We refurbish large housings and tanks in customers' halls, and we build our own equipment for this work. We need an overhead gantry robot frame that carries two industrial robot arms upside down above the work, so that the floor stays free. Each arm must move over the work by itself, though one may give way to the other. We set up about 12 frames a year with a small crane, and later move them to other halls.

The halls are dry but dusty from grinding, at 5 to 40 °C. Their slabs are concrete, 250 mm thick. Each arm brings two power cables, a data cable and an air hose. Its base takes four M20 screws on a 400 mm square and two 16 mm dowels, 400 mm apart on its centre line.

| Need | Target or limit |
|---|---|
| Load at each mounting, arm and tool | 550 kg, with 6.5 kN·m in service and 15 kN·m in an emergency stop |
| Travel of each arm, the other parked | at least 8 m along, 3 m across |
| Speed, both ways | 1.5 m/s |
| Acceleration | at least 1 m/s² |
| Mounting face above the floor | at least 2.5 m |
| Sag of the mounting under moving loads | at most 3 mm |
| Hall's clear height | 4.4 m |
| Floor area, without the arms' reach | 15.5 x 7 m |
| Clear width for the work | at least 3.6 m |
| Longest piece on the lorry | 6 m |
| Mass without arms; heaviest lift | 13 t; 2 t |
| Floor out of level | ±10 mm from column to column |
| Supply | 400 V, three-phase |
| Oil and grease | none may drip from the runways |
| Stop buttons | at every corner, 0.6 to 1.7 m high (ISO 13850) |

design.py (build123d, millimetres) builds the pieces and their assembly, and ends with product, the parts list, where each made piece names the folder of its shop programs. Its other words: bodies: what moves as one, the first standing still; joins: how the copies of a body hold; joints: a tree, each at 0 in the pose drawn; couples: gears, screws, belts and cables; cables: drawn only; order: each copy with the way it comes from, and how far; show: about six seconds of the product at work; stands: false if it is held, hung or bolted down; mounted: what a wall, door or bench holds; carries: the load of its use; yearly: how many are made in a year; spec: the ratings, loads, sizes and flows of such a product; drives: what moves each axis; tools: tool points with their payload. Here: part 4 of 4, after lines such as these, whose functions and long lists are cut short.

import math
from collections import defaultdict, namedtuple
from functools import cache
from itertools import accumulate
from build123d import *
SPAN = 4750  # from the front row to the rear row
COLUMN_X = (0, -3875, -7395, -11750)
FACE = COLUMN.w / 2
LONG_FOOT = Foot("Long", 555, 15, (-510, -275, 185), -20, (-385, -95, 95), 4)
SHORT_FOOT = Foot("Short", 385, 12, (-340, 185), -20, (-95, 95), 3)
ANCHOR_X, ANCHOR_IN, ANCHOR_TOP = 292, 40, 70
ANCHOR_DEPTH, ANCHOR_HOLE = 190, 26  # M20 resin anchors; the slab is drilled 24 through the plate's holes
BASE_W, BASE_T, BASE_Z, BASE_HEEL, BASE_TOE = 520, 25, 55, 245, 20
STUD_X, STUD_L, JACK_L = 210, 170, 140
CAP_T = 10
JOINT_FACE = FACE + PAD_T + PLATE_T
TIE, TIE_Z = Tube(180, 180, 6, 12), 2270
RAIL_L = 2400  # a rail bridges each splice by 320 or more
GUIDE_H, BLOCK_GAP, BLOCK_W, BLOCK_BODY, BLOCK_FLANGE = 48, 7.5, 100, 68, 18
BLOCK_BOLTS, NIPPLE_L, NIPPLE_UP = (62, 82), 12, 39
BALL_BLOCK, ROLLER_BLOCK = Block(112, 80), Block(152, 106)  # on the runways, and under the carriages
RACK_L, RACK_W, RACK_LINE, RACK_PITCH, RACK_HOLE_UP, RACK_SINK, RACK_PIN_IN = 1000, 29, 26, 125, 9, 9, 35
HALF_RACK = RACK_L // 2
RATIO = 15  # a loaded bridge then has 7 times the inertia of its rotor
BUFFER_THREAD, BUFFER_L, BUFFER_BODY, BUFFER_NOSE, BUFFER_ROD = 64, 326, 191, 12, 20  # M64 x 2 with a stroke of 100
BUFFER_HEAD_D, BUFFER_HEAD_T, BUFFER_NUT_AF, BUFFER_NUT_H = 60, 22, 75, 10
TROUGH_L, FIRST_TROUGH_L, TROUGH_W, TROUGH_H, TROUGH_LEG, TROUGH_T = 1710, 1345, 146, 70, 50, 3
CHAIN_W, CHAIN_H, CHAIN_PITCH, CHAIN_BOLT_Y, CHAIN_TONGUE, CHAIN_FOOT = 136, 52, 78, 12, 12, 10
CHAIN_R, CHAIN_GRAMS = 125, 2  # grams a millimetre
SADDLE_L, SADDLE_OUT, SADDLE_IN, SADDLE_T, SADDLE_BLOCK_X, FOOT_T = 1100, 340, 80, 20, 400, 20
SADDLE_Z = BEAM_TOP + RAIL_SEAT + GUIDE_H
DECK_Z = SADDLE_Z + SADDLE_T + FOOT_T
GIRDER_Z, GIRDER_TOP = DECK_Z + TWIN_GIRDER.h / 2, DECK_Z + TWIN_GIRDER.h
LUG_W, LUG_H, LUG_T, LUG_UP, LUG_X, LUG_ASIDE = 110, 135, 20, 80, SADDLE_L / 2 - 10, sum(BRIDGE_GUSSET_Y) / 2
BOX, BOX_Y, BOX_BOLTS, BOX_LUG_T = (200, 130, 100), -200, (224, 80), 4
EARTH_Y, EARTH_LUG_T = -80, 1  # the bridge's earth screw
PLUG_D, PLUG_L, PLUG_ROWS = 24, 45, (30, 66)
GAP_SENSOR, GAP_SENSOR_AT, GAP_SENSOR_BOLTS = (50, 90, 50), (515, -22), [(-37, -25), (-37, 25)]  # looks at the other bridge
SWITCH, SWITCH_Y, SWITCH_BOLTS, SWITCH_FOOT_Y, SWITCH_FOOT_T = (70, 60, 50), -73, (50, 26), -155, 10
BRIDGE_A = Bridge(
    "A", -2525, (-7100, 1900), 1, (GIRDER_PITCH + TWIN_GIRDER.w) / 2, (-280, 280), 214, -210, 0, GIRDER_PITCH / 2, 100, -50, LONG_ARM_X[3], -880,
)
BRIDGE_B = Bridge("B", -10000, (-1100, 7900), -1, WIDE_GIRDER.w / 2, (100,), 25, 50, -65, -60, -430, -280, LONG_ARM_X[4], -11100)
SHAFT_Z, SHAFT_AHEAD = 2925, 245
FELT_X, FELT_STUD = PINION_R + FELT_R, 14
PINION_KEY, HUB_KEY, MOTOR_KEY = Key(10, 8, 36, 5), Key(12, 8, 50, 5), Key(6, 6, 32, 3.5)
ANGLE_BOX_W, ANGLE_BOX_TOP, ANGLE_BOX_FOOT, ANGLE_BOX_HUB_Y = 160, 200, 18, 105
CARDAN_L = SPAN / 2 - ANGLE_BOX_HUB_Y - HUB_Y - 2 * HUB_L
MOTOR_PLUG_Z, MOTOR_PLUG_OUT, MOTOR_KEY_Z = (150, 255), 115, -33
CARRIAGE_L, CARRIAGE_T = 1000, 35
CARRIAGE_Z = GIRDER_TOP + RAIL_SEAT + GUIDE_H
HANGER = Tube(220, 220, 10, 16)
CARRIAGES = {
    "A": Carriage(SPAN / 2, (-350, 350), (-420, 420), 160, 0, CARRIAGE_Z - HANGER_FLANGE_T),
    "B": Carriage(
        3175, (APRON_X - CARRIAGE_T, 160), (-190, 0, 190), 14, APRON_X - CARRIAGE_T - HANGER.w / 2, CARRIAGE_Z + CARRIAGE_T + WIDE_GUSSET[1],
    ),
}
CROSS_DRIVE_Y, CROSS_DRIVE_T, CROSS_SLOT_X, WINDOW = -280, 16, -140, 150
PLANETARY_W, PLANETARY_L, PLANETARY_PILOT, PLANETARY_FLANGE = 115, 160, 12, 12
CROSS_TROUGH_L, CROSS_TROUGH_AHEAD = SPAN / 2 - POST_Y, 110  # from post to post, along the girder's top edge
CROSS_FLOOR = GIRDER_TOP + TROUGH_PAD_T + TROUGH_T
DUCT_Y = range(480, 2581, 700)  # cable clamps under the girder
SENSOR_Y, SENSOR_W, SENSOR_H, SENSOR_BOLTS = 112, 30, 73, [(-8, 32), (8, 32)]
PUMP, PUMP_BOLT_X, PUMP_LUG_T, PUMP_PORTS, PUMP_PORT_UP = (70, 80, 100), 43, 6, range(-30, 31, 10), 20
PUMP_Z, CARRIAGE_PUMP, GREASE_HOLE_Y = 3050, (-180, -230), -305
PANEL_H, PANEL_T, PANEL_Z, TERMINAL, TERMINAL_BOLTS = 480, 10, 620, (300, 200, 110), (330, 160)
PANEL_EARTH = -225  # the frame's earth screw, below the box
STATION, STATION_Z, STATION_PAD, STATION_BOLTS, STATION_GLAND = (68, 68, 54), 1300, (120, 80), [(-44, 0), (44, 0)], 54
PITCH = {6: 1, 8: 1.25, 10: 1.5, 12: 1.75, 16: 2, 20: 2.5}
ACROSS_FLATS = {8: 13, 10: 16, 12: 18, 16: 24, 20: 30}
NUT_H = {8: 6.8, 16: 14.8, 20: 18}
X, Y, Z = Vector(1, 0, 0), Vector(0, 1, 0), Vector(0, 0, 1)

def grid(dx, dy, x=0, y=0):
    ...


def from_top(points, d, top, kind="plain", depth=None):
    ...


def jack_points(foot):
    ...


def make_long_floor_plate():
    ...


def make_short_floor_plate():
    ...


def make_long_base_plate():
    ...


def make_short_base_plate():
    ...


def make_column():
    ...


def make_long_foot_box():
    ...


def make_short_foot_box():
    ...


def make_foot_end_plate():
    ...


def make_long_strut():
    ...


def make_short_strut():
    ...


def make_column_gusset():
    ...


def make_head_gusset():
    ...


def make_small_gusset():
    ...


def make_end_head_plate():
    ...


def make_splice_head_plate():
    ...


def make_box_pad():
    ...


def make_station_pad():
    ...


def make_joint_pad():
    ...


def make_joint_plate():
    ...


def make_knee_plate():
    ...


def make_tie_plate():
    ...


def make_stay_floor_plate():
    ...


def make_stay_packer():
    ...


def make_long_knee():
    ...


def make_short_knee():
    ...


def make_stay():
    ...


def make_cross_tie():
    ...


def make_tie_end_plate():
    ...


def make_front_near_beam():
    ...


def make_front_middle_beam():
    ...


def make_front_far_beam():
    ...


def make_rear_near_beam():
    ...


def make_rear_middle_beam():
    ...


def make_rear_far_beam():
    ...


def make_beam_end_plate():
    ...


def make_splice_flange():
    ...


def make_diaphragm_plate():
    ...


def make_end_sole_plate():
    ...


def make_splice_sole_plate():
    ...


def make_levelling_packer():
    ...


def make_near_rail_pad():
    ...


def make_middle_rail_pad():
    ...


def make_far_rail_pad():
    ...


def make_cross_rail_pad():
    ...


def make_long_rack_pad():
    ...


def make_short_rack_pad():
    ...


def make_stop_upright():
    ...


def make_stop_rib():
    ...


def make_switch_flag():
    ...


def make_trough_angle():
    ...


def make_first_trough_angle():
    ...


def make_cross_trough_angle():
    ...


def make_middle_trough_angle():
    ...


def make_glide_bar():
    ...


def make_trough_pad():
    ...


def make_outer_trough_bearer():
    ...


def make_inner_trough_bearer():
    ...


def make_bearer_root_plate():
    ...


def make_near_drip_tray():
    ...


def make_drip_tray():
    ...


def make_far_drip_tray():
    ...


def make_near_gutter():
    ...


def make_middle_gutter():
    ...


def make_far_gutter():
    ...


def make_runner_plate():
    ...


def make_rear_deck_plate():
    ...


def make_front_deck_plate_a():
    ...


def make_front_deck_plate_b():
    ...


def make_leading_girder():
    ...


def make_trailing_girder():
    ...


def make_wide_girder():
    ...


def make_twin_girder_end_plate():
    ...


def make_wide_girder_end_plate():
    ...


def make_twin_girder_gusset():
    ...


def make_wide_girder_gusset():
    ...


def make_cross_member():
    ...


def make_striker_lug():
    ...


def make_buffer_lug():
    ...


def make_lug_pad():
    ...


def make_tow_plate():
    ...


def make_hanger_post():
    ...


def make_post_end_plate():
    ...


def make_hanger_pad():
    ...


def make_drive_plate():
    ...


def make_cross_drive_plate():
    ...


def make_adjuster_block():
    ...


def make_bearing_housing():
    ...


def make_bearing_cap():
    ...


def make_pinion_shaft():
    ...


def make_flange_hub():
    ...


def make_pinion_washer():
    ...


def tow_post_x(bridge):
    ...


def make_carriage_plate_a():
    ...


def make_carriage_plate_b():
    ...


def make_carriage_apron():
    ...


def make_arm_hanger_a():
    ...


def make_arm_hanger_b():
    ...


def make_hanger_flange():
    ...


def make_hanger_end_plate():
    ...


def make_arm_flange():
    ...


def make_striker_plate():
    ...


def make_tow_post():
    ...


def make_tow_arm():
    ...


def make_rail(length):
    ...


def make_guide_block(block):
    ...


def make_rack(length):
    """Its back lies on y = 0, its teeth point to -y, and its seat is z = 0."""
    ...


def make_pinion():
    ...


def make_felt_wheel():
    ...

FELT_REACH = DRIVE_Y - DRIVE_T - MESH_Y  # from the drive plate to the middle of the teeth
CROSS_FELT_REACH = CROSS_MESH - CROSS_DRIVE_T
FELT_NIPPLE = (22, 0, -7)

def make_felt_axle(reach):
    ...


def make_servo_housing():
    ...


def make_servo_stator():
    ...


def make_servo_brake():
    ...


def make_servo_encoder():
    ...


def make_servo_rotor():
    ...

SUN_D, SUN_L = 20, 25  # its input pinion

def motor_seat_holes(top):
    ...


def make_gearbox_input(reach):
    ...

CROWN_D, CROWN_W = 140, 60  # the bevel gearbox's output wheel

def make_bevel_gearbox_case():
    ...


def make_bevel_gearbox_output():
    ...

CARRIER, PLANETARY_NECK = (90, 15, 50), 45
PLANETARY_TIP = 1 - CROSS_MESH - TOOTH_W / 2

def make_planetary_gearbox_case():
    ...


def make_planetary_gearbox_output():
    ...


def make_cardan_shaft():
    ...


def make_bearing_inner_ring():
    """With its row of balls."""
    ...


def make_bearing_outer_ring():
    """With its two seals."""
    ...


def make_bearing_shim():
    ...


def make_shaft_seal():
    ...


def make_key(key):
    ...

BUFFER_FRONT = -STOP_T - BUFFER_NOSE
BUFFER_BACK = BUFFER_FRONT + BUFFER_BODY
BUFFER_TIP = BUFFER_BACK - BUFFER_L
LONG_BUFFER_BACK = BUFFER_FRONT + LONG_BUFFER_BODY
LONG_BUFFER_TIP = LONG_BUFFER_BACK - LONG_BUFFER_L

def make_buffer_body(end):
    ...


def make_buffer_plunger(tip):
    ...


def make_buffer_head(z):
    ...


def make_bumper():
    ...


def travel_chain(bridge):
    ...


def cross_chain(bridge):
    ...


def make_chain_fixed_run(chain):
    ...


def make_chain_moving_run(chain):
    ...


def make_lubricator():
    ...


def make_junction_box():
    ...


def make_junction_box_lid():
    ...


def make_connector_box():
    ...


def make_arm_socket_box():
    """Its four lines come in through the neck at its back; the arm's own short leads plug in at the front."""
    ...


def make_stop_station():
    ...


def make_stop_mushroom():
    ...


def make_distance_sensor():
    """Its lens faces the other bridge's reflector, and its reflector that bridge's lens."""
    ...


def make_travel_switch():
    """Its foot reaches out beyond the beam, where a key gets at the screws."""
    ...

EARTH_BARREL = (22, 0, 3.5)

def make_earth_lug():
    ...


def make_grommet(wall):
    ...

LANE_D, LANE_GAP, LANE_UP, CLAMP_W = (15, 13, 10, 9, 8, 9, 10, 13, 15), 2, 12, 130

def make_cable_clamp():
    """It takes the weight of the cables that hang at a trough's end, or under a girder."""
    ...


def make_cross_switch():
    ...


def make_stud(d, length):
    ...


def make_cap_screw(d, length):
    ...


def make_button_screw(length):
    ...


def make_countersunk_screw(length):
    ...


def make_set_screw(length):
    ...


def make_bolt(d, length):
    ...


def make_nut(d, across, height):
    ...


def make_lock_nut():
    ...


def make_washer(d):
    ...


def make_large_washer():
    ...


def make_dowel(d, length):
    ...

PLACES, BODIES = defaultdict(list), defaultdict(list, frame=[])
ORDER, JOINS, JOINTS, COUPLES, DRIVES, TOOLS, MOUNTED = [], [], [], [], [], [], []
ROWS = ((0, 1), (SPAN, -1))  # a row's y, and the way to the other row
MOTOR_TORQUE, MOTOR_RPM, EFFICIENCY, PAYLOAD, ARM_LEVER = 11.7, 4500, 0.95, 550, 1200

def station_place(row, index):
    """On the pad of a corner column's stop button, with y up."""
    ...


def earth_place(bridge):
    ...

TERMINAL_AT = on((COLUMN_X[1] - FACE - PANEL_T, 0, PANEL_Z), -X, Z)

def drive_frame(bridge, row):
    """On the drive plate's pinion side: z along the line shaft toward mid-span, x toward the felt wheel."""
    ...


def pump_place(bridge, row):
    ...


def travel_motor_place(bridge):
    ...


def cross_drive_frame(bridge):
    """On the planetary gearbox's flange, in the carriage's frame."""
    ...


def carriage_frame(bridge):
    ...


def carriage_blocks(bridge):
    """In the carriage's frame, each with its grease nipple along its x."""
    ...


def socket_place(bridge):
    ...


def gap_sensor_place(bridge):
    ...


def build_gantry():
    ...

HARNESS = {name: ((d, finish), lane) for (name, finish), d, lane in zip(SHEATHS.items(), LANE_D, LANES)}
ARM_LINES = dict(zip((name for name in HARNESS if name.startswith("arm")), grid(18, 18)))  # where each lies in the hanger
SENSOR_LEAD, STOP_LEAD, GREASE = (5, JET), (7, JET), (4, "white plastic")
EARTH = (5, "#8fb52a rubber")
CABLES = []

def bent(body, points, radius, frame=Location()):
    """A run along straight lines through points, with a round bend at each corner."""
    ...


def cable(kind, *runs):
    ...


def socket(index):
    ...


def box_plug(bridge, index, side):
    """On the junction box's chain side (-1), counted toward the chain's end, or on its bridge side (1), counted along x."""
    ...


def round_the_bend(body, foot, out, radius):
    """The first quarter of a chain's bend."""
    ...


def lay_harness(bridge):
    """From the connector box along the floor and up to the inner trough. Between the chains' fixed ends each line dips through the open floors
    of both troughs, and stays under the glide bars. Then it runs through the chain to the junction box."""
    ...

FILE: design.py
def wire_stations():
    """At each end the two buttons lie in series: from the rear one over the cross tie to the front one, and along the floor to the connector box."""
    gland, skin = Vector(0, STATION_GLAND, STATION[2] / 2), STOP_LEAD[0] / 2 + 1
    for index, out, end in ((0, 1, socket(19)), (3, -1, socket(9))):
        x, climbs = COLUMN_X[index], []
        for row, (y, inward) in enumerate(ROWS):
            top, wall = (station_place(row, index) * Pos(gland)).position, y + inward * (FACE + skin)
            climbs.append([
                top, top + Z * 40, (top.X, wall, top.Z + 120), (x, wall, top.Z + 180), (x, wall, TIE_Z),
                (x + out * (JOINT_FACE - skin), wall + inward * 40, TIE_Z),
            ])
        cable(STOP_LEAD, bent("frame", climbs[1] + climbs[0][::-1], 25))
        start, lane = (station_place(0, index) * Pos(0, -gland.Y, gland.Z)).position, 420 + 10 * out
        points = [start, start - Z * 700, (start.X, lane, skin), (end.X - 200, lane, skin), (end.X - 60, end.Y + 60, end.Z), end - X * 60, end]
        cable(STOP_LEAD, bent("frame", points, 25))


def earth_lead(body, lug, to_box):
    start = Vector(EARTH_BARREL)
    cable(EARTH, bent(body, [start, start + X * 8, (to_box - 8, 0, 14), (to_box, 0, 14)], 15, lug))


def wire_sensors(bridge):
    body, here, lying = f"bridge {bridge.name}", Pos(bridge.x, 0, 0), GIRDER_TOP + SENSOR_LEAD[0] / 2 + 1
    earth_lead(body, here * earth_place(bridge), EARTH_Y - BOX_Y - BOX[1] / 2)
    plug, z = box_plug(bridge, 0, -1), SADDLE_Z - SWITCH[2] / 2
    points = [(0, SWITCH_Y - SWITCH[1] / 2, z), (0, -150, z), (plug.X, -300, z), (plug.X, -380, z), (plug.X, -380, plug.Z), plug]
    cable(SENSOR_LEAD, bent(body, points, 30, here))
    plug, start = box_plug(bridge, 0, 1), gap_sensor_place(bridge).position + Vector(0, GAP_SENSOR[1] / 2, PLUG_ROWS[0])
    y, z = SADDLE_IN + 25, DECK_Z - 25
    cable(SENSOR_LEAD, bent(body, [start, (start.X, y, start.Z), (start.X, y, z), (plug.X, y, z), (plug.X, y, plug.Z), plug], 20, here))
    for row, (y, inward) in enumerate(ROWS):  # the leads lie on the girder, and the far one passes beside the near switch
        plug, start = box_plug(bridge, 9 + row, 1), Vector(bridge.sensor_x, y + inward * SENSOR_Y - SENSOR_W / 2, GIRDER_TOP + 30)
        x = start.X - row * SENSOR_W * 0.8
        along = [start - Y * 50, (start.X, start.Y - 120, lying), (start.X, 300, lying), (start.X, 180, start.Z), (start.X - 20, 140, start.Z)] * row
        points = [start, *along, (x, 60, start.Z), (x, 10 * row, lying), (plug.X, 10 * row, lying), (plug.X, -15, GIRDER_Z), plug + Y * 35, plug]
        cable(SENSOR_LEAD, bent(body, points, 15, here))


def wire_bridge(bridge):
    """From the junction box along under the girder. The travel motor's pair drops away; the rest rise into the cross trough past mid-span, and go through the chain."""
    body, carriage, here = f"bridge {bridge.name}", f"carriage {bridge.name}", Pos(bridge.x, 0, 0)
    chain, trough_x, hung = cross_chain(bridge), bridge.face + CROSS_TROUGH_AHEAD, DECK_Z - TROUGH_T - LANE_UP
    low, high = CROSS_FLOOR + CHAIN_H / 2, CROSS_FLOOR + CHAIN_H / 2 + 2 * chain.radius - CARRIAGE_Z
    for k, name in enumerate(name for name in HARNESS if name != "signals"):
        (kind, lane), plug, second = HARNESS[name], box_plug(bridge, k + 1, 1), name.endswith("encoder")
        duct, x, rise = bridge.duct_x + lane, trough_x + lane, DUCT_Y[-1] + 180 - lane
        points = [
            plug, (plug.X, SADDLE_IN + 20, plug.Z), (plug.X, 230 - 2 * lane / 3, hung - 30), (duct, DUCT_Y[0] - 110 - lane / 3, hung - 30),
            (duct, DUCT_Y[0] - 20, hung),
        ]
        if name.startswith("travel"):
            motor, drop = (travel_motor_place(bridge) * Pos(MOTOR_PLUG_OUT, 0, MOTOR_PLUG_Z[second])).position, 1600 - 50 * second
            out = motor.X + 70 + 20 * second
            points += [
                (duct, drop, hung), (duct, drop + 60, hung - 40), (bridge.face, drop + 200, SHAFT_Z + 100), (out, drop + 300, SHAFT_Z + 100),
                (out, SPAN / 2 + 200, SHAFT_Z - 20), (out, SPAN / 2, motor.Z), motor,
            ]
            cable(kind, bent(body, points, 45, here))
            continue
        points += [(duct, rise, hung), (trough_x, rise, hung), (trough_x, rise, low + 40), (x, rise - 100, low + 40), (x, rise - 250, low)]
        if name in ARM_LINES:
            (dx, dy), y = ARM_LINES[name], 120 + lane
            end = (socket_place(bridge) * Pos(dx, -dy, -HANGER.wall)).position
            tail = [(x, y, high), (tow_post_x(bridge) - 60, y, high), (end.X, dy, high + 50), (end.X, dy, end.Z), end]
        else:
            motor = (cross_drive_frame(bridge) * Pos(MOTOR_PLUG_OUT, 0, PLANETARY_L + MOTOR_PLUG_Z[second])).position
            tail = [(x, 120 + lane, high), (motor.X, 120 + lane, motor.Z), motor]
        cable(
            kind, bent(body, points + [(x, SPAN / 2, low)], 45, here),
            round_the_bend(carriage, Vector(bridge.x + x, SPAN / 2 - chain.lower, low), -Y, chain.radius),
            bent(carriage, [(x, -chain.upper, high), *tail], 45, carriage_frame(bridge)),
        )


def pump_ports(at):
    return [(at * Pos(x, -PUMP[1] / 2 - 10, PUMP_PORT_UP)).position for x in PUMP_PORTS]


def pipe_grease(bridge):
    """To the nipple of each guide block and felt wheel; a lubricator's spare outlets stay plugged."""
    here, body, nipple_z = Pos(bridge.x, 0, 0), f"bridge {bridge.name}", SADDLE_Z - GUIDE_H + NIPPLE_UP
    for row, (y, inward) in enumerate(ROWS):
        ports = sorted(pump_ports(pump_place(bridge, row)), key=lambda port: port.Z)
        for port, side in zip(ports[-2:], (1, -1)):
            x, lane = side * (SADDLE_BLOCK_X - BALL_BLOCK.length / 2 - NIPPLE_L), y + inward * (55 + 5 * side)
            points = [
                port, port - Y * inward * 40, (port.X, lane + inward * 60, nipple_z - 30), (x - side * 50, lane, nipple_z),
                (x - side * 50, y, nipple_z), (x, y, nipple_z),
            ]
            cable(GREASE, bent(body, points, 16, here))
        port, nipple = ports[-3], (drive_frame(bridge, row) * Pos(FELT_X, 0) * Pos(FELT_NIPPLE)).position
        cable(GREASE, bent(body, [port, (port.X, nipple.Y, port.Z), (nipple.X + 30, nipple.Y, port.Z - 50), nipple + X * 30, nipple], 16, here))
    tip, lead = ROLLER_BLOCK.length / 2 + NIPPLE_L, CARRIAGES[bridge.name].lead
    felt = cross_drive_frame(bridge) * Pos(FELT_X, 0, -CROSS_DRIVE_T) * Rot(0, 0, 90) * Pos(FELT_NIPPLE)
    ends = [[(at * Pos(x, 0, NIPPLE_UP)).position for x in (tip + lead, tip)] for at in carriage_blocks(bridge)] + [[felt.position]]
    for port, end in zip(pump_ports(Pos(*CARRIAGE_PUMP, CARRIAGE_T)), ends):  # down through the plate, and along its underside
        z = max(end[0].Z, felt.position.Z)
        points = [port, (port.X, GREASE_HOLE_Y, port.Z), (port.X, GREASE_HOLE_Y, z), (port.X, end[0].Y, z), *end]
        cable(GREASE, bent(f"carriage {bridge.name}", points, 12, carriage_frame(bridge)))


# ======== Parts list

MILD, C45, SHEET = "mild steel S235", "steel C45", "steel DC01"
GREY, DARK, BLACK = "#8d98a4 paint", "#2a2b2e paint", "blackened steel"
LOOKS = {  # every other made piece is S235, painted grey
    **{
        piece: (MILD, DARK)
        for piece in ("Long floor plate", "Short floor plate", "Stay floor plate", "Stop base", "Stop upright", "Stop rib", "Runner plate")
    },
    **{
        piece: (C45, BLACK)
        for piece in (
            "Drive plate", "Cross drive plate", "Adjuster block", "Bearing housing", "Bearing cap", "Pinion shaft", "Flange hub",
            "Pinion washer",
        )
    },
    **{
        piece: (SHEET, GREY)
        for piece in (
            "Trough angle", "First trough angle", "Middle trough angle", "Cross trough angle", "Near gutter", "Middle gutter", "Far gutter",
            "Near drip tray", "Drip tray", "Far drip tray",
        )
    },
    "Glide bar": ("acetal (POM)", "black plastic"),
    **{piece: (MILD, BLACK) for piece in ("Switch flag", "Levelling packer", "Stay packer")},
}
STANDARDS = {
    "Screw": "ISO4762", "Bolt": "ISO4017", "Button screw": "ISO7380", "Countersunk screw": "ISO10642", "Set screw": "ISO4026",
    "Nut": "ISO4032", "Thin nut": "ISO4035", "Lock nut": "ISO7040", "Washer": "ISO7089", "Dowel": "ISO2338",
}


def thread(d, start, end, male=False, pitch=None):
    return {"male": male, "d": d, "pitch": pitch or PITCH[d], "from": list(start), "to": list(end)}


def tapped(holes):
    return [thread(hole.d, hole.at, Vector(hole.at) + Vector(hole.along) * hole.depth) for hole in holes]


def bought(name, material, finish, grams, threads=()):
    return {"bought": name, "material": material, "finish": finish, "grams": grams, **({"threads": threads} if threads else {})}


def bought_chain(name, chain, kind):
    moving = math.pi * chain.radius + chain.upper
    unit = f"energy chain 36 x 120, {kind}, bend radius {chain.radius}, {(chain.lower + moving) / 1000:.1f} m, with steel end brackets"
    holes = from_top([(chain.lower - chain.upper, y) for y in (-CHAIN_BOLT_Y, CHAIN_BOLT_Y)], 6, CHAIN_H + 2 * chain.radius, depth=CHAIN_TONGUE)
    return {
        f"{name} fixed run": bought(unit, "PA6", "black plastic", round(CHAIN_GRAMS * chain.lower)),
        f"{name} moving run": bought(unit, "PA6", "black plastic", round(CHAIN_GRAMS * moving), tapped(holes)),
    }


GUIDE = "profile rail and carriage 35, flanged, 49.5 kN"
ROLLER_GUIDE = "profile rail and roller carriage 35, long flanged, 74 kN, 135 kN static"
RACK_SET = "helical rack and pinion set, module 3, 30 teeth, hardened and ground"
FELT = "felt lubricating gear, module 3, 18 teeth, with its axle"
SERVO = "AC servo motor 130 frame, medium inertia, 400 V, 5.5 kW, 11.7 N m, 4500 rpm, 24 V brake, multi-turn absolute encoder"
BEVEL = f"helical-bevel servo gearbox {RATIO}:1, 400 N m, through shaft 40"
PLANETARY = f"planetary servo gearbox 115 frame, {RATIO}:1, 230 N m, 5 arcmin"
BEARING = "deep groove ball bearing 6208-2RS, 40 x 80 x 18"
BUFFER = "hydraulic shock absorber M64 x 2, stroke 100, 3400 J"
LONG_BUFFER = "hydraulic shock absorber M64 x 2, stroke 150, 5100 J"
JUNCTION = "junction box 200 x 130 x 100, IP65, with terminals, twenty keyed connectors and an air coupling each side"
STOP_STATION = "emergency stop station 68 x 68 with lugs, 40 mm head, 2 NC"
BLOCK_THREADS = tapped(from_top(grid(*BLOCK_BOLTS), 10, GUIDE_H, depth=BLOCK_FLANGE))
BOUGHT = {
    "Runway rail": bought(GUIDE, "bearing steel", "ground steel", 15100),
    "Cross rail": bought(ROLLER_GUIDE, "bearing steel", "ground steel", 15100),
    "Guide block": bought(GUIDE, "bearing steel", BLACK, 1560, BLOCK_THREADS),
    "Roller block": bought(ROLLER_GUIDE, "bearing steel", BLACK, 2400, BLOCK_THREADS),
    "Rack": bought(RACK_SET, C45, BLACK, 5800),
    "Half rack": bought(RACK_SET, C45, BLACK, 2900),
    "Pinion": bought(RACK_SET, "case-hardening steel 16MnCr5", BLACK, 1600),
    "Felt wheel": bought(FELT, "felt", "dark grey felt", 40),
    "Long felt axle": bought(FELT, "steel", BLACK, 430, [thread(10, (0, 0, 0), (0, 0, FELT_STUD), True)]),
    "Short felt axle": bought(FELT, "steel", BLACK, 90, [thread(10, (0, 0, 0), (0, 0, FELT_STUD), True)]),
    "Servo housing": bought(SERVO, "aluminium", "black paint", 4200),
    "Servo stator": bought(SERVO, "electrical steel", "copper", 5000),
    "Servo rotor": bought(SERVO, "steel", "bright steel", 4800),
    "Servo brake": bought(SERVO, "steel", "zinc steel", 1800),
    "Servo encoder": bought(SERVO, "aluminium", "green plastic", 200),
    "Bevel gearbox case": bought(BEVEL, "cast iron", "#1d3c78 paint", 21000, tapped(motor_seat_holes(ANGLE_BOX_TOP))),
    "Bevel gearbox input": bought(BEVEL, "steel", "bright steel", 1300),
    "Bevel gearbox output": bought(BEVEL, "steel", "bright steel", 8000),
    "Planetary gearbox case": bought(PLANETARY, "steel", "nickel", 6000, tapped(motor_seat_holes(PLANETARY_L))),
    "Planetary gearbox input": bought(PLANETARY, "steel", "bright steel", 1000),
    "Planetary gearbox output": bought(PLANETARY, "steel", "bright steel", 2000, [thread(10, (0, 0, PLANETARY_TIP), (0, 0, PLANETARY_TIP + 22))]),
    "Cardan shaft": bought(f"cardan shaft SWC 120 with slip joint, {CARDAN_L:.0f} long", "steel", "#d9481f paint", 27000),
    "Bearing inner ring": bought(BEARING, "bearing steel 100Cr6", "bright steel", 180),
    "Bearing outer ring": bought(BEARING, "bearing steel 100Cr6", "bright steel", 190),

    "Shaft seal": bought("rotary shaft seal 40 x 62 x 7, type A, nbr", "rubber", "black rubber", 27),
    "Pinion key": bought("parallel key DIN6885 A 10 x 8 x 36, steel C45", C45, "bright steel", 21),
    "Hub key": bought("parallel key DIN6885 A 12 x 8 x 50, steel C45", C45, "bright steel", 36),
    "Motor key": bought("parallel key DIN6885 A 6 x 6 x 32, steel C45", C45, "bright steel", 9),
    "Buffer body": bought(BUFFER, "steel", "#e39a22 paint", 2900, [thread(BUFFER_THREAD, (0, 0, BUFFER_BACK), (0, 0, BUFFER_FRONT), True, 2)]),
    "Buffer plunger": bought(BUFFER, "steel", "chrome", 370),
    "Buffer head": bought(BUFFER, "steel", "#e39a22 paint", 470),
    "Long buffer body": bought(
        LONG_BUFFER, "steel", "#e39a22 paint", 3900, [thread(BUFFER_THREAD, (0, 0, LONG_BUFFER_BACK), (0, 0, BUFFER_FRONT), True, 2)],
    ),
    "Long buffer plunger": bought(LONG_BUFFER, "steel", "chrome", 550),
    "Long buffer head": bought(LONG_BUFFER, "steel", "#e39a22 paint", 470),
    "Buffer nut": bought("lock nut M64 x 2", "steel", BLACK, 130, [thread(BUFFER_THREAD, (0, 0, 0), (0, 0, BUFFER_NUT_H), pitch=2)]),
    "Cross bumper": bought(
        "polyurethane crane bumper 100 x 125, 1500 J, stud M16, red", "polyurethane", "#c8202a plastic", 850,
        [thread(16, (0, 0, 0), (0, 0, 2 - LUG_T), True)],
    ),
    **bought_chain("Chain A", travel_chain(BRIDGE_A), "gliding, with self-guiding comb bars"),
    **bought_chain("Chain B", travel_chain(BRIDGE_B), "gliding, with self-guiding comb bars"),
    **bought_chain("Cross chain A", cross_chain(BRIDGE_A), "unsupported"),
    **bought_chain("Cross chain B", cross_chain(BRIDGE_B), "unsupported"),
    "Lubricator": bought("automatic grease dispenser, seven outlets, self-contained", "PA6", "dark grey plastic", 900),
    "Arm socket box": bought(
        "socket box 160 x 110 x 70, IP65, earthed, with two keyed power sockets, a data socket and an air coupling", "steel", "light grey paint", 1600,
    ),
    "Stop station": bought(STOP_STATION, "PC", "#e8c21c plastic", 150),
    "Stop mushroom": bought(STOP_STATION, "PC", "#c8202a plastic", 30),
    "Distance sensor": bought("laser anti-collision sensor with reflector, 12 m, two safety outputs, 24 V", "aluminium", "dark grey paint", 400),
    "Junction box": bought(JUNCTION, "steel", "light grey paint", 2600),
    "Junction box lid": bought(JUNCTION, "steel", "light grey paint", 400),
    "Connector box": bought(
        "connector box 300 x 200 x 110, IP65, 400 V, with keyed connectors, earth stud and two-channel emergency stop", "steel",
        "light grey paint", 5500,
    ),
    "Travel switch": bought("inductive multiple limit switch, three tracks, 5 mm range, 24 V, on its foot", "aluminium", "#d9b21f paint", 450),
    "Cross switch": bought("inductive proximity switch 30 x 30, 10 mm range, 24 V", "PBT", "#d9b21f plastic", 130),
    "Bearing shim": bought("shim ring 63 x 80 x 0.5, steel, DIN 988", "steel", "bright steel", 7),
    "Large washer": bought("large washer ISO7093 M12, 13 x 37 x 3", "steel", BLACK, 22),
    "Earth lug": bought("ring terminal M6, 6 mm2", "copper", "zinc steel", 4),
    "Hanger grommet": bought("rubber grommet for a 60 mm hole, 60 x 48, 10 mm panel", "rubber", "black rubber", 28),
    "Cable clamp": bought("strain relief clamp for nine cables, on its foot", "PA6", "black plastic", 100),
    "Resin anchor": bought(
        f"resin anchor M20, 8.8, bonded {ANCHOR_DEPTH} deep in the slab", "steel", "zinc steel", 170, [thread(20, (0, 0, 0), (0, 0, -ANCHOR_TOP), True)],
    ),
    "Anchor stud": {"bought": f"ROD M20x{STUD_L}", "finish": BLACK},
}
JACK_THREADS = {f"{foot.name} base plate": {"threads": tapped(from_top(jack_points(foot), 20, BASE_T))} for foot in (LONG_FOOT, SHORT_FOOT)}


def listed(piece):
    family, _, size = piece.rpartition(" ")
    if piece in BOUGHT:
        return BOUGHT[piece]
    if family in STANDARDS:
        return {"bought": f"{STANDARDS[family]} {size}", "finish": BLACK}
    material, finish = LOOKS.get(piece, (MILD, GREY))
    return {
        "folder": "joint_plate" if piece == "Stop base" else piece.lower().replace(" ", "_"), "material": material, "finish": finish,
        **JACK_THREADS.get(piece, {}),
    }


def copies(piece, shape):
    return [place * shape for place in PLACES[piece]]


build_gantry()
earth_lead("frame", TERMINAL_AT * Pos(PANEL_EARTH, 0), -PANEL_EARTH - TERMINAL[0] / 2)
wire_stations()
for each in (BRIDGE_A, BRIDGE_B):
    lay_harness(each)
    wire_sensors(each)
    wire_bridge(each)
    pipe_grease(each)

if __name__ == "__main__":
    assembly = Compound(children=[
        *copies("Long floor plate", make_long_floor_plate()),  # Long floor plate
        *copies("Short floor plate", make_short_floor_plate()),  # Short floor plate
        *copies("Long base plate", make_long_base_plate()),  # Long base plate
        *copies("Short base plate", make_short_base_plate()),  # Short base plate
        *copies("Column", make_column()),  # Column
        *copies("Long foot box", make_long_foot_box()),  # Long foot box
        *copies("Short foot box", make_short_foot_box()),  # Short foot box
        *copies("Foot end plate", make_foot_end_plate()),  # Foot end plate
        *copies("Long strut", make_long_strut()),  # Long strut
        *copies("Short strut", make_short_strut()),  # Short strut
        *copies("Column gusset", make_column_gusset()),  # Column gusset
        *copies("Head gusset", make_head_gusset()),  # Head gusset
        *copies("Small gusset", make_small_gusset()),  # Small gusset
        *copies("End head plate", make_end_head_plate()),  # End head plate
        *copies("Splice head plate", make_splice_head_plate()),  # Splice head plate
        *copies("Box pad", make_box_pad()),  # Box pad
        *copies("Station pad", make_station_pad()),  # Station pad
        *copies("Joint pad", make_joint_pad()),  # Joint pad
        *copies("Joint plate", make_joint_plate()),  # Joint plate
        *copies("Knee plate", make_knee_plate()),  # Knee plate
        *copies("Tie plate", make_tie_plate()),  # Tie plate
        *copies("Stay floor plate", make_stay_floor_plate()),  # Stay floor plate
        *copies("Stay packer", make_stay_packer()),  # Stay packer
        *copies("Long knee", make_long_knee()),  # Long knee
        *copies("Short knee", make_short_knee()),  # Short knee
        *copies("Stay", make_stay()),  # Stay
        *copies("Cross tie", make_cross_tie()),  # Cross tie
        *copies("Tie end plate", make_tie_end_plate()),  # Tie end plate
        *copies("Front near beam", make_front_near_beam()),  # Front near beam
        *copies("Front middle beam", make_front_middle_beam()),  # Front middle beam
        *copies("Front far beam", make_front_far_beam()),  # Front far beam
        *copies("Rear near beam", make_rear_near_beam()),  # Rear near beam
        *copies("Rear middle beam", make_rear_middle_beam()),  # Rear middle beam
        *copies("Rear far beam", make_rear_far_beam()),  # Rear far beam
        *copies("Beam end plate", make_beam_end_plate()),  # Beam end plate
        *copies("Splice flange", make_splice_flange()),  # Splice flange
        *copies("Diaphragm plate", make_diaphragm_plate()),  # Diaphragm plate
        *copies("End sole plate", make_end_sole_plate()),  # End sole plate
        *copies("Splice sole plate", make_splice_sole_plate()),  # Splice sole plate
        *copies("Levelling packer", make_levelling_packer()),  # Levelling packer
        *copies("Near rail pad", make_near_rail_pad()),  # Near rail pad
        *copies("Middle rail pad", make_middle_rail_pad()),  # Middle rail pad
        *copies("Far rail pad", make_far_rail_pad()),  # Far rail pad
        *copies("Cross rail pad", make_cross_rail_pad()),  # Cross rail pad
        *copies("Long rack pad", make_long_rack_pad()),  # Long rack pad
        *copies("Short rack pad", make_short_rack_pad()),  # Short rack pad
        *copies("Stop base", make_joint_plate()),  # Stop base
        *copies("Stop upright", make_stop_upright()),  # Stop upright
        *copies("Stop rib", make_stop_rib()),  # Stop rib
        *copies("Switch flag", make_switch_flag()),  # Switch flag
        *copies("Trough angle", make_trough_angle()),  # Trough angle
        *copies("First trough angle", make_first_trough_angle()),  # First trough angle
        *copies("Middle trough angle", make_middle_trough_angle()),  # Middle trough angle
        *copies("Cross trough angle", make_cross_trough_angle()),  # Cross trough angle
        *copies("Glide bar", make_glide_bar()),  # Glide bar
        *copies("Trough pad", make_trough_pad()),  # Trough pad
        *copies("Outer trough bearer", make_outer_trough_bearer()),  # Outer trough bearer
        *copies("Inner trough bearer", make_inner_trough_bearer()),  # Inner trough bearer
        *copies("Bearer root plate", make_bearer_root_plate()),  # Bearer root plate
        *copies("Near gutter", make_near_gutter()),  # Near gutter
        *copies("Middle gutter", make_middle_gutter()),  # Middle gutter
        *copies("Far gutter", make_far_gutter()),  # Far gutter
        *copies("Near drip tray", make_near_drip_tray()),  # Near drip tray
        *copies("Drip tray", make_drip_tray()),  # Drip tray
        *copies("Far drip tray", make_far_drip_tray()),  # Far drip tray
        *copies("Runner plate", make_runner_plate()),  # Runner plate
        *copies("Rear deck plate", make_rear_deck_plate()),  # Rear deck plate
        *copies("Front deck plate A", make_front_deck_plate_a()),  # Front deck plate A
        *copies("Front deck plate B", make_front_deck_plate_b()),  # Front deck plate B
        *copies("Leading girder", make_leading_girder()),  # Leading girder
        *copies("Trailing girder", make_trailing_girder()),  # Trailing girder
        *copies("Wide girder", make_wide_girder()),  # Wide girder
        *copies("Twin girder end plate", make_twin_girder_end_plate()),  # Twin girder end plate
        *copies("Wide girder end plate", make_wide_girder_end_plate()),  # Wide girder end plate
        *copies("Twin girder gusset", make_twin_girder_gusset()),  # Twin girder gusset
        *copies("Wide girder gusset", make_wide_girder_gusset()),  # Wide girder gusset
        *copies("Cross member", make_cross_member()),  # Cross member
        *copies("Striker lug", make_striker_lug()),  # Striker lug
        *copies("Buffer lug", make_buffer_lug()),  # Buffer lug
        *copies("Lug pad", make_lug_pad()),  # Lug pad
        *copies("Tow plate", make_tow_plate()),  # Tow plate
        *copies("Hanger post", make_hanger_post()),  # Hanger post
        *copies("Post end plate", make_post_end_plate()),  # Post end plate
        *copies("Hanger pad", make_hanger_pad()),  # Hanger pad
        *copies("Drive plate", make_drive_plate()),  # Drive plate
        *copies("Cross drive plate", make_cross_drive_plate()),  # Cross drive plate
        *copies("Adjuster block", make_adjuster_block()),  # Adjuster block
        *copies("Bearing housing", make_bearing_housing()),  # Bearing housing
        *copies("Bearing cap", make_bearing_cap()),  # Bearing cap
        *copies("Pinion shaft", make_pinion_shaft()),  # Pinion shaft
        *copies("Flange hub", make_flange_hub()),  # Flange hub
        *copies("Pinion washer", make_pinion_washer()),  # Pinion washer
        *copies("Carriage plate A", make_carriage_plate_a()),  # Carriage plate A
        *copies("Carriage plate B", make_carriage_plate_b()),  # Carriage plate B
        *copies("Carriage apron", make_carriage_apron()),  # Carriage apron
        *copies("Arm hanger A", make_arm_hanger_a()),  # Arm hanger A
        *copies("Arm hanger B", make_arm_hanger_b()),  # Arm hanger B
        *copies("Hanger flange", make_hanger_flange()),  # Hanger flange
        *copies("Hanger end plate", make_hanger_end_plate()),  # Hanger end plate
        *copies("Arm flange", make_arm_flange()),  # Arm flange
        *copies("Striker plate", make_striker_plate()),  # Striker plate
        *copies("Tow post", make_tow_post()),  # Tow post
        *copies("Tow arm", make_tow_arm()),  # Tow arm
        *copies("Runway rail", make_rail(RAIL_L)),  # Runway rail
        *copies("Cross rail", make_rail(RAIL_L)),  # Cross rail
        *copies("Guide block", make_guide_block(BALL_BLOCK)),  # Guide block
        *copies("Roller block", make_guide_block(ROLLER_BLOCK)),  # Roller block
        *copies("Rack", make_rack(RACK_L)),  # Rack
        *copies("Half rack", make_rack(HALF_RACK)),  # Half rack
        *copies("Pinion", make_pinion()),  # Pinion
        *copies("Felt wheel", make_felt_wheel()),  # Felt wheel
        *copies("Servo housing", make_servo_housing()),  # Servo housing
        *copies("Servo stator", make_servo_stator()),  # Servo stator
        *copies("Servo brake", make_servo_brake()),  # Servo brake
        *copies("Servo encoder", make_servo_encoder()),  # Servo encoder
        *copies("Servo rotor", make_servo_rotor()),  # Servo rotor
        *copies("Bevel gearbox case", make_bevel_gearbox_case()),  # Bevel gearbox case
        *copies("Bevel gearbox output", make_bevel_gearbox_output()),  # Bevel gearbox output
        *copies("Planetary gearbox case", make_planetary_gearbox_case()),  # Planetary gearbox case
        *copies("Planetary gearbox output", make_planetary_gearbox_output()),  # Planetary gearbox output
        *copies("Cardan shaft", make_cardan_shaft()),  # Cardan shaft
        *copies("Bearing inner ring", make_bearing_inner_ring()),  # Bearing inner ring
        *copies("Bearing outer ring", make_bearing_outer_ring()),  # Bearing outer ring
        *copies("Bearing shim", make_bearing_shim()),  # Bearing shim
        *copies("Shaft seal", make_shaft_seal()),  # Shaft seal
        *copies("Buffer body", make_buffer_body(BUFFER_BACK)),  # Buffer body
        *copies("Buffer plunger", make_buffer_plunger(BUFFER_TIP)),  # Buffer plunger
        *copies("Buffer head", make_buffer_head(BUFFER_TIP)),  # Buffer head
        *copies("Long buffer body", make_buffer_body(LONG_BUFFER_BACK)),  # Long buffer body
        *copies("Long buffer plunger", make_buffer_plunger(LONG_BUFFER_TIP)),  # Long buffer plunger
        *copies("Long buffer head", make_buffer_head(LONG_BUFFER_TIP)),  # Long buffer head
        *copies("Lubricator", make_lubricator()),  # Lubricator
        *copies("Junction box", make_junction_box()),  # Junction box
        *copies("Junction box lid", make_junction_box_lid()),  # Junction box lid
        *copies("Connector box", make_connector_box()),  # Connector box
        *copies("Arm socket box", make_arm_socket_box()),  # Arm socket box
        *copies("Stop station", make_stop_station()),  # Stop station
        *copies("Stop mushroom", make_stop_mushroom()),  # Stop mushroom
        *copies("Distance sensor", make_distance_sensor()),  # Distance sensor
        *copies("Travel switch", make_travel_switch()),  # Travel switch
        *copies("Earth lug", make_earth_lug()),  # Earth lug
        *copies("Cable clamp", make_cable_clamp()),  # Cable clamp
        *copies("Cross switch", make_cross_switch()),  # Cross switch
        *copies("Large washer", make_large_washer()),  # Large washer
        *copies("Long felt axle", make_felt_axle(FELT_REACH)),  # Long felt axle
        *copies("Short felt axle", make_felt_axle(CROSS_FELT_REACH)),  # Short felt axle
        *copies("Bevel gearbox input", make_gearbox_input(ANGLE_BOX_TOP - CROWN_D / 2 - 0.2)),  # Bevel gearbox input
        *copies("Planetary gearbox input", make_gearbox_input(PLANETARY_L - CARRIER[2] + SUN_L)),  # Planetary gearbox input
        *copies("Pinion key", make_key(PINION_KEY)),  # Pinion key
        *copies("Hub key", make_key(HUB_KEY)),  # Hub key
        *copies("Motor key", make_key(MOTOR_KEY)),  # Motor key
        *copies("Buffer nut", make_nut(BUFFER_THREAD, BUFFER_NUT_AF, BUFFER_NUT_H)),  # Buffer nut
        *copies("Cross bumper", make_bumper()),  # Cross bumper
        *copies("Hanger grommet", make_grommet(CAP_T)),  # Hanger grommet
        *copies("Chain A fixed run", make_chain_fixed_run(travel_chain(BRIDGE_A))),  # Chain A fixed run
        *copies("Chain A moving run", make_chain_moving_run(travel_chain(BRIDGE_A))),  # Chain A moving run
        *copies("Chain B fixed run", make_chain_fixed_run(travel_chain(BRIDGE_B))),  # Chain B fixed run
        *copies("Chain B moving run", make_chain_moving_run(travel_chain(BRIDGE_B))),  # Chain B moving run
        *copies("Cross chain A fixed run", make_chain_fixed_run(cross_chain(BRIDGE_A))),  # Cross chain A fixed run
        *copies("Cross chain A moving run", make_chain_moving_run(cross_chain(BRIDGE_A))),  # Cross chain A moving run
        *copies("Cross chain B fixed run", make_chain_fixed_run(cross_chain(BRIDGE_B))),  # Cross chain B fixed run
        *copies("Cross chain B moving run", make_chain_moving_run(cross_chain(BRIDGE_B))),  # Cross chain B moving run
        *copies("Anchor stud", make_stud(20, STUD_L)),  # Anchor stud
        *copies("Resin anchor", make_stud(20, ANCHOR_TOP)),  # Resin anchor
        *copies("Lock nut M10", make_lock_nut()),  # Lock nut M10
        *copies("Thin nut M20", make_nut(20, ACROSS_FLATS[20], 10)),  # Thin nut M20
        *copies("Bolt M8x40", make_bolt(8, 40)),  # Bolt M8x40
        *copies("Bolt M10x25", make_bolt(10, 25)),  # Bolt M10x25
        *copies("Bolt M10x45", make_bolt(10, 45)),  # Bolt M10x45
        *copies("Bolt M12x50", make_bolt(12, 50)),  # Bolt M12x50
        *copies("Bolt M12x55", make_bolt(12, 55)),  # Bolt M12x55
        *copies("Bolt M16x40", make_bolt(16, 40)),  # Bolt M16x40
        *copies("Bolt M16x65", make_bolt(16, 65)),  # Bolt M16x65
        *copies("Bolt M16x70", make_bolt(16, 70)),  # Bolt M16x70
        *copies("Bolt M20x40", make_bolt(20, 40)),  # Bolt M20x40
        *copies("Bolt M20x60", make_bolt(20, 60)),  # Bolt M20x60
        *copies("Bolt M20x90", make_bolt(20, 90)),  # Bolt M20x90
        *copies("Bolt M20x140", make_bolt(20, 140)),  # Bolt M20x140
        *copies("Button screw M6x10", make_button_screw(10)),  # Button screw M6x10
        *copies("Button screw M6x20", make_button_screw(20)),  # Button screw M6x20
        *copies("Countersunk screw M8x30", make_countersunk_screw(30)),  # Countersunk screw M8x30
        *copies("Dowel 8x40", make_dowel(8, 40)),  # Dowel 8x40
        *copies("Dowel 16x40", make_dowel(16, 40)),  # Dowel 16x40
        *copies("Nut M8", make_nut(8, ACROSS_FLATS[8], NUT_H[8])),  # Nut M8
        *copies("Nut M16", make_nut(16, ACROSS_FLATS[16], NUT_H[16])),  # Nut M16
        *copies("Nut M20", make_nut(20, ACROSS_FLATS[20], NUT_H[20])),  # Nut M20
        *copies("Screw M6x10", make_cap_screw(6, 10)),  # Screw M6x10
        *copies("Screw M6x12", make_cap_screw(6, 12)),  # Screw M6x12
        *copies("Screw M6x16", make_cap_screw(6, 16)),  # Screw M6x16
        *copies("Screw M6x20", make_cap_screw(6, 20)),  # Screw M6x20
        *copies("Screw M8x20", make_cap_screw(8, 20)),  # Screw M8x20
        *copies("Screw M8x25", make_cap_screw(8, 25)),  # Screw M8x25
        *copies("Screw M8x30", make_cap_screw(8, 30)),  # Screw M8x30
        *copies("Screw M8x50", make_cap_screw(8, 50)),  # Screw M8x50
        *copies("Screw M10x25", make_cap_screw(10, 25)),  # Screw M10x25
        *copies("Screw M10x40", make_cap_screw(10, 40)),  # Screw M10x40
        *copies("Screw M12x30", make_cap_screw(12, 30)),  # Screw M12x30
        *copies("Screw M12x35", make_cap_screw(12, 35)),  # Screw M12x35
        *copies("Screw M12x40", make_cap_screw(12, 40)),  # Screw M12x40
        *copies("Set screw M8x12", make_set_screw(12)),  # Set screw M8x12
        *copies("Washer M10", make_washer(10)),  # Washer M10
        *copies("Washer M12", make_washer(12)),  # Washer M12
        *copies("Washer M16", make_washer(16)),  # Washer M16
        *copies("Washer M20", make_washer(20)),  # Washer M20
    ])

product = {
    "name": "Overhead gantry robot frame with two bridges",
    "yearly": 12,
    "pieces": {piece: listed(piece) for piece in PLACES},
    "bodies": BODIES,
    # Welds are MAG. Screws on the bridges and carriages are set in medium thread locker, which isn't listed as a join
    "joins": JOINS,
    # Ranges are the controller's. At each end a switch trips after some 25, and then a buffer or bumper is met, with blocks and pinions still on their tracks.
    # Toward each other the bridges are watched by their distance sensors, and the buffers on bridge B come last.
    "joints": JOINTS,
    "couples": COUPLES,
    "drives": DRIVES,
    "tools": TOOLS,
    # Supply, for each bridge, from the cabinet (isolator, a 20 A breaker for each amplifier, a 4 A fuse on 24 V) through the connector box:
    #   400 V three-phase from two servo amplifiers, 11 A rated and 27 A peak: a 4 x 2.5 mm2 cable, with its earth core, to each motor
    #   24 V, 1 A from each amplifier's brake output: a pair in the same cable, to that motor's brake
    #   5 V, 0.2 A and data from each amplifier's encoder port: a grey cable to that motor's encoder and thermistor
    #   24 V, 0.7 A from the cabinet's supply: the signal cable to the junction box, and leads from there to the travel switch and
    #     both cross switches, which go to the amplifiers' limit inputs, and to the distance sensor, which goes to the safety controller
    #   400 V, 15 A and 24 V for the brakes, from the arm's own controller: two 12 x 1.5 mm2 cables with earth cores to the socket box on the hanger;
    #     beside them a grey cable for the arm's encoders and tool signals, and a 10 mm hose with 6 bar of air
    #   Earth: 6 mm2 leads from the connector box to the frame and from each junction box to its bridge, each under a screw of its own;
    #     the frame's bolted faces are left bare, and a carriage is earthed through its motor and its socket box
    #   Stop circuit: the four corner buttons, the one on the connector box, and the cabinet's input for the cell's gates each open both channels of
    #     the safety controller, which stops all four motors and both arms' controllers, takes the torque off and drops the brakes.
    #     With under 1000 between the buffers and bridge A, either distance sensor holds both bridges to 0.25 m/s; under 100 it stops them
    # Cables are tied to the bearers and to the chains' end brackets; the ties are left out
    "cables": CABLES,
    "order": ORDER,
    "show": [
        {"move": {"travel A": 700, "cross A": -1100, "travel B": 900, "cross B": 600}, "seconds": 2},
        {"move": {"travel A": -800, "cross A": 700, "travel B": 1500, "cross B": -1200}, "seconds": 2.5},
        {"move": {"travel A": 0, "cross A": 0, "travel B": 0, "cross B": 0}, "seconds": 2.5},
    ],
    "carries": [{"on": [tool["on"]], "newtons": round(PAYLOAD * 9.81)} for tool in TOOLS],
    # The feet are grouted once the frame is level; the grout is left out
    "stands": False,
    "mounted": MOUNTED,
    "spec": {
        "grams": 10_600_000,
        "volts": 400,
        "loads": [  # an arm that reaches along the runway puts 6.5 kN m into its flange
            {"on": tool["on"], "newtons": round(PAYLOAD * 9.81), "way": [0, 0, -1], "at": list(Vector(tool["at"]) - X * ARM_LEVER)} for tool in TOOLS
        ],
    },
}
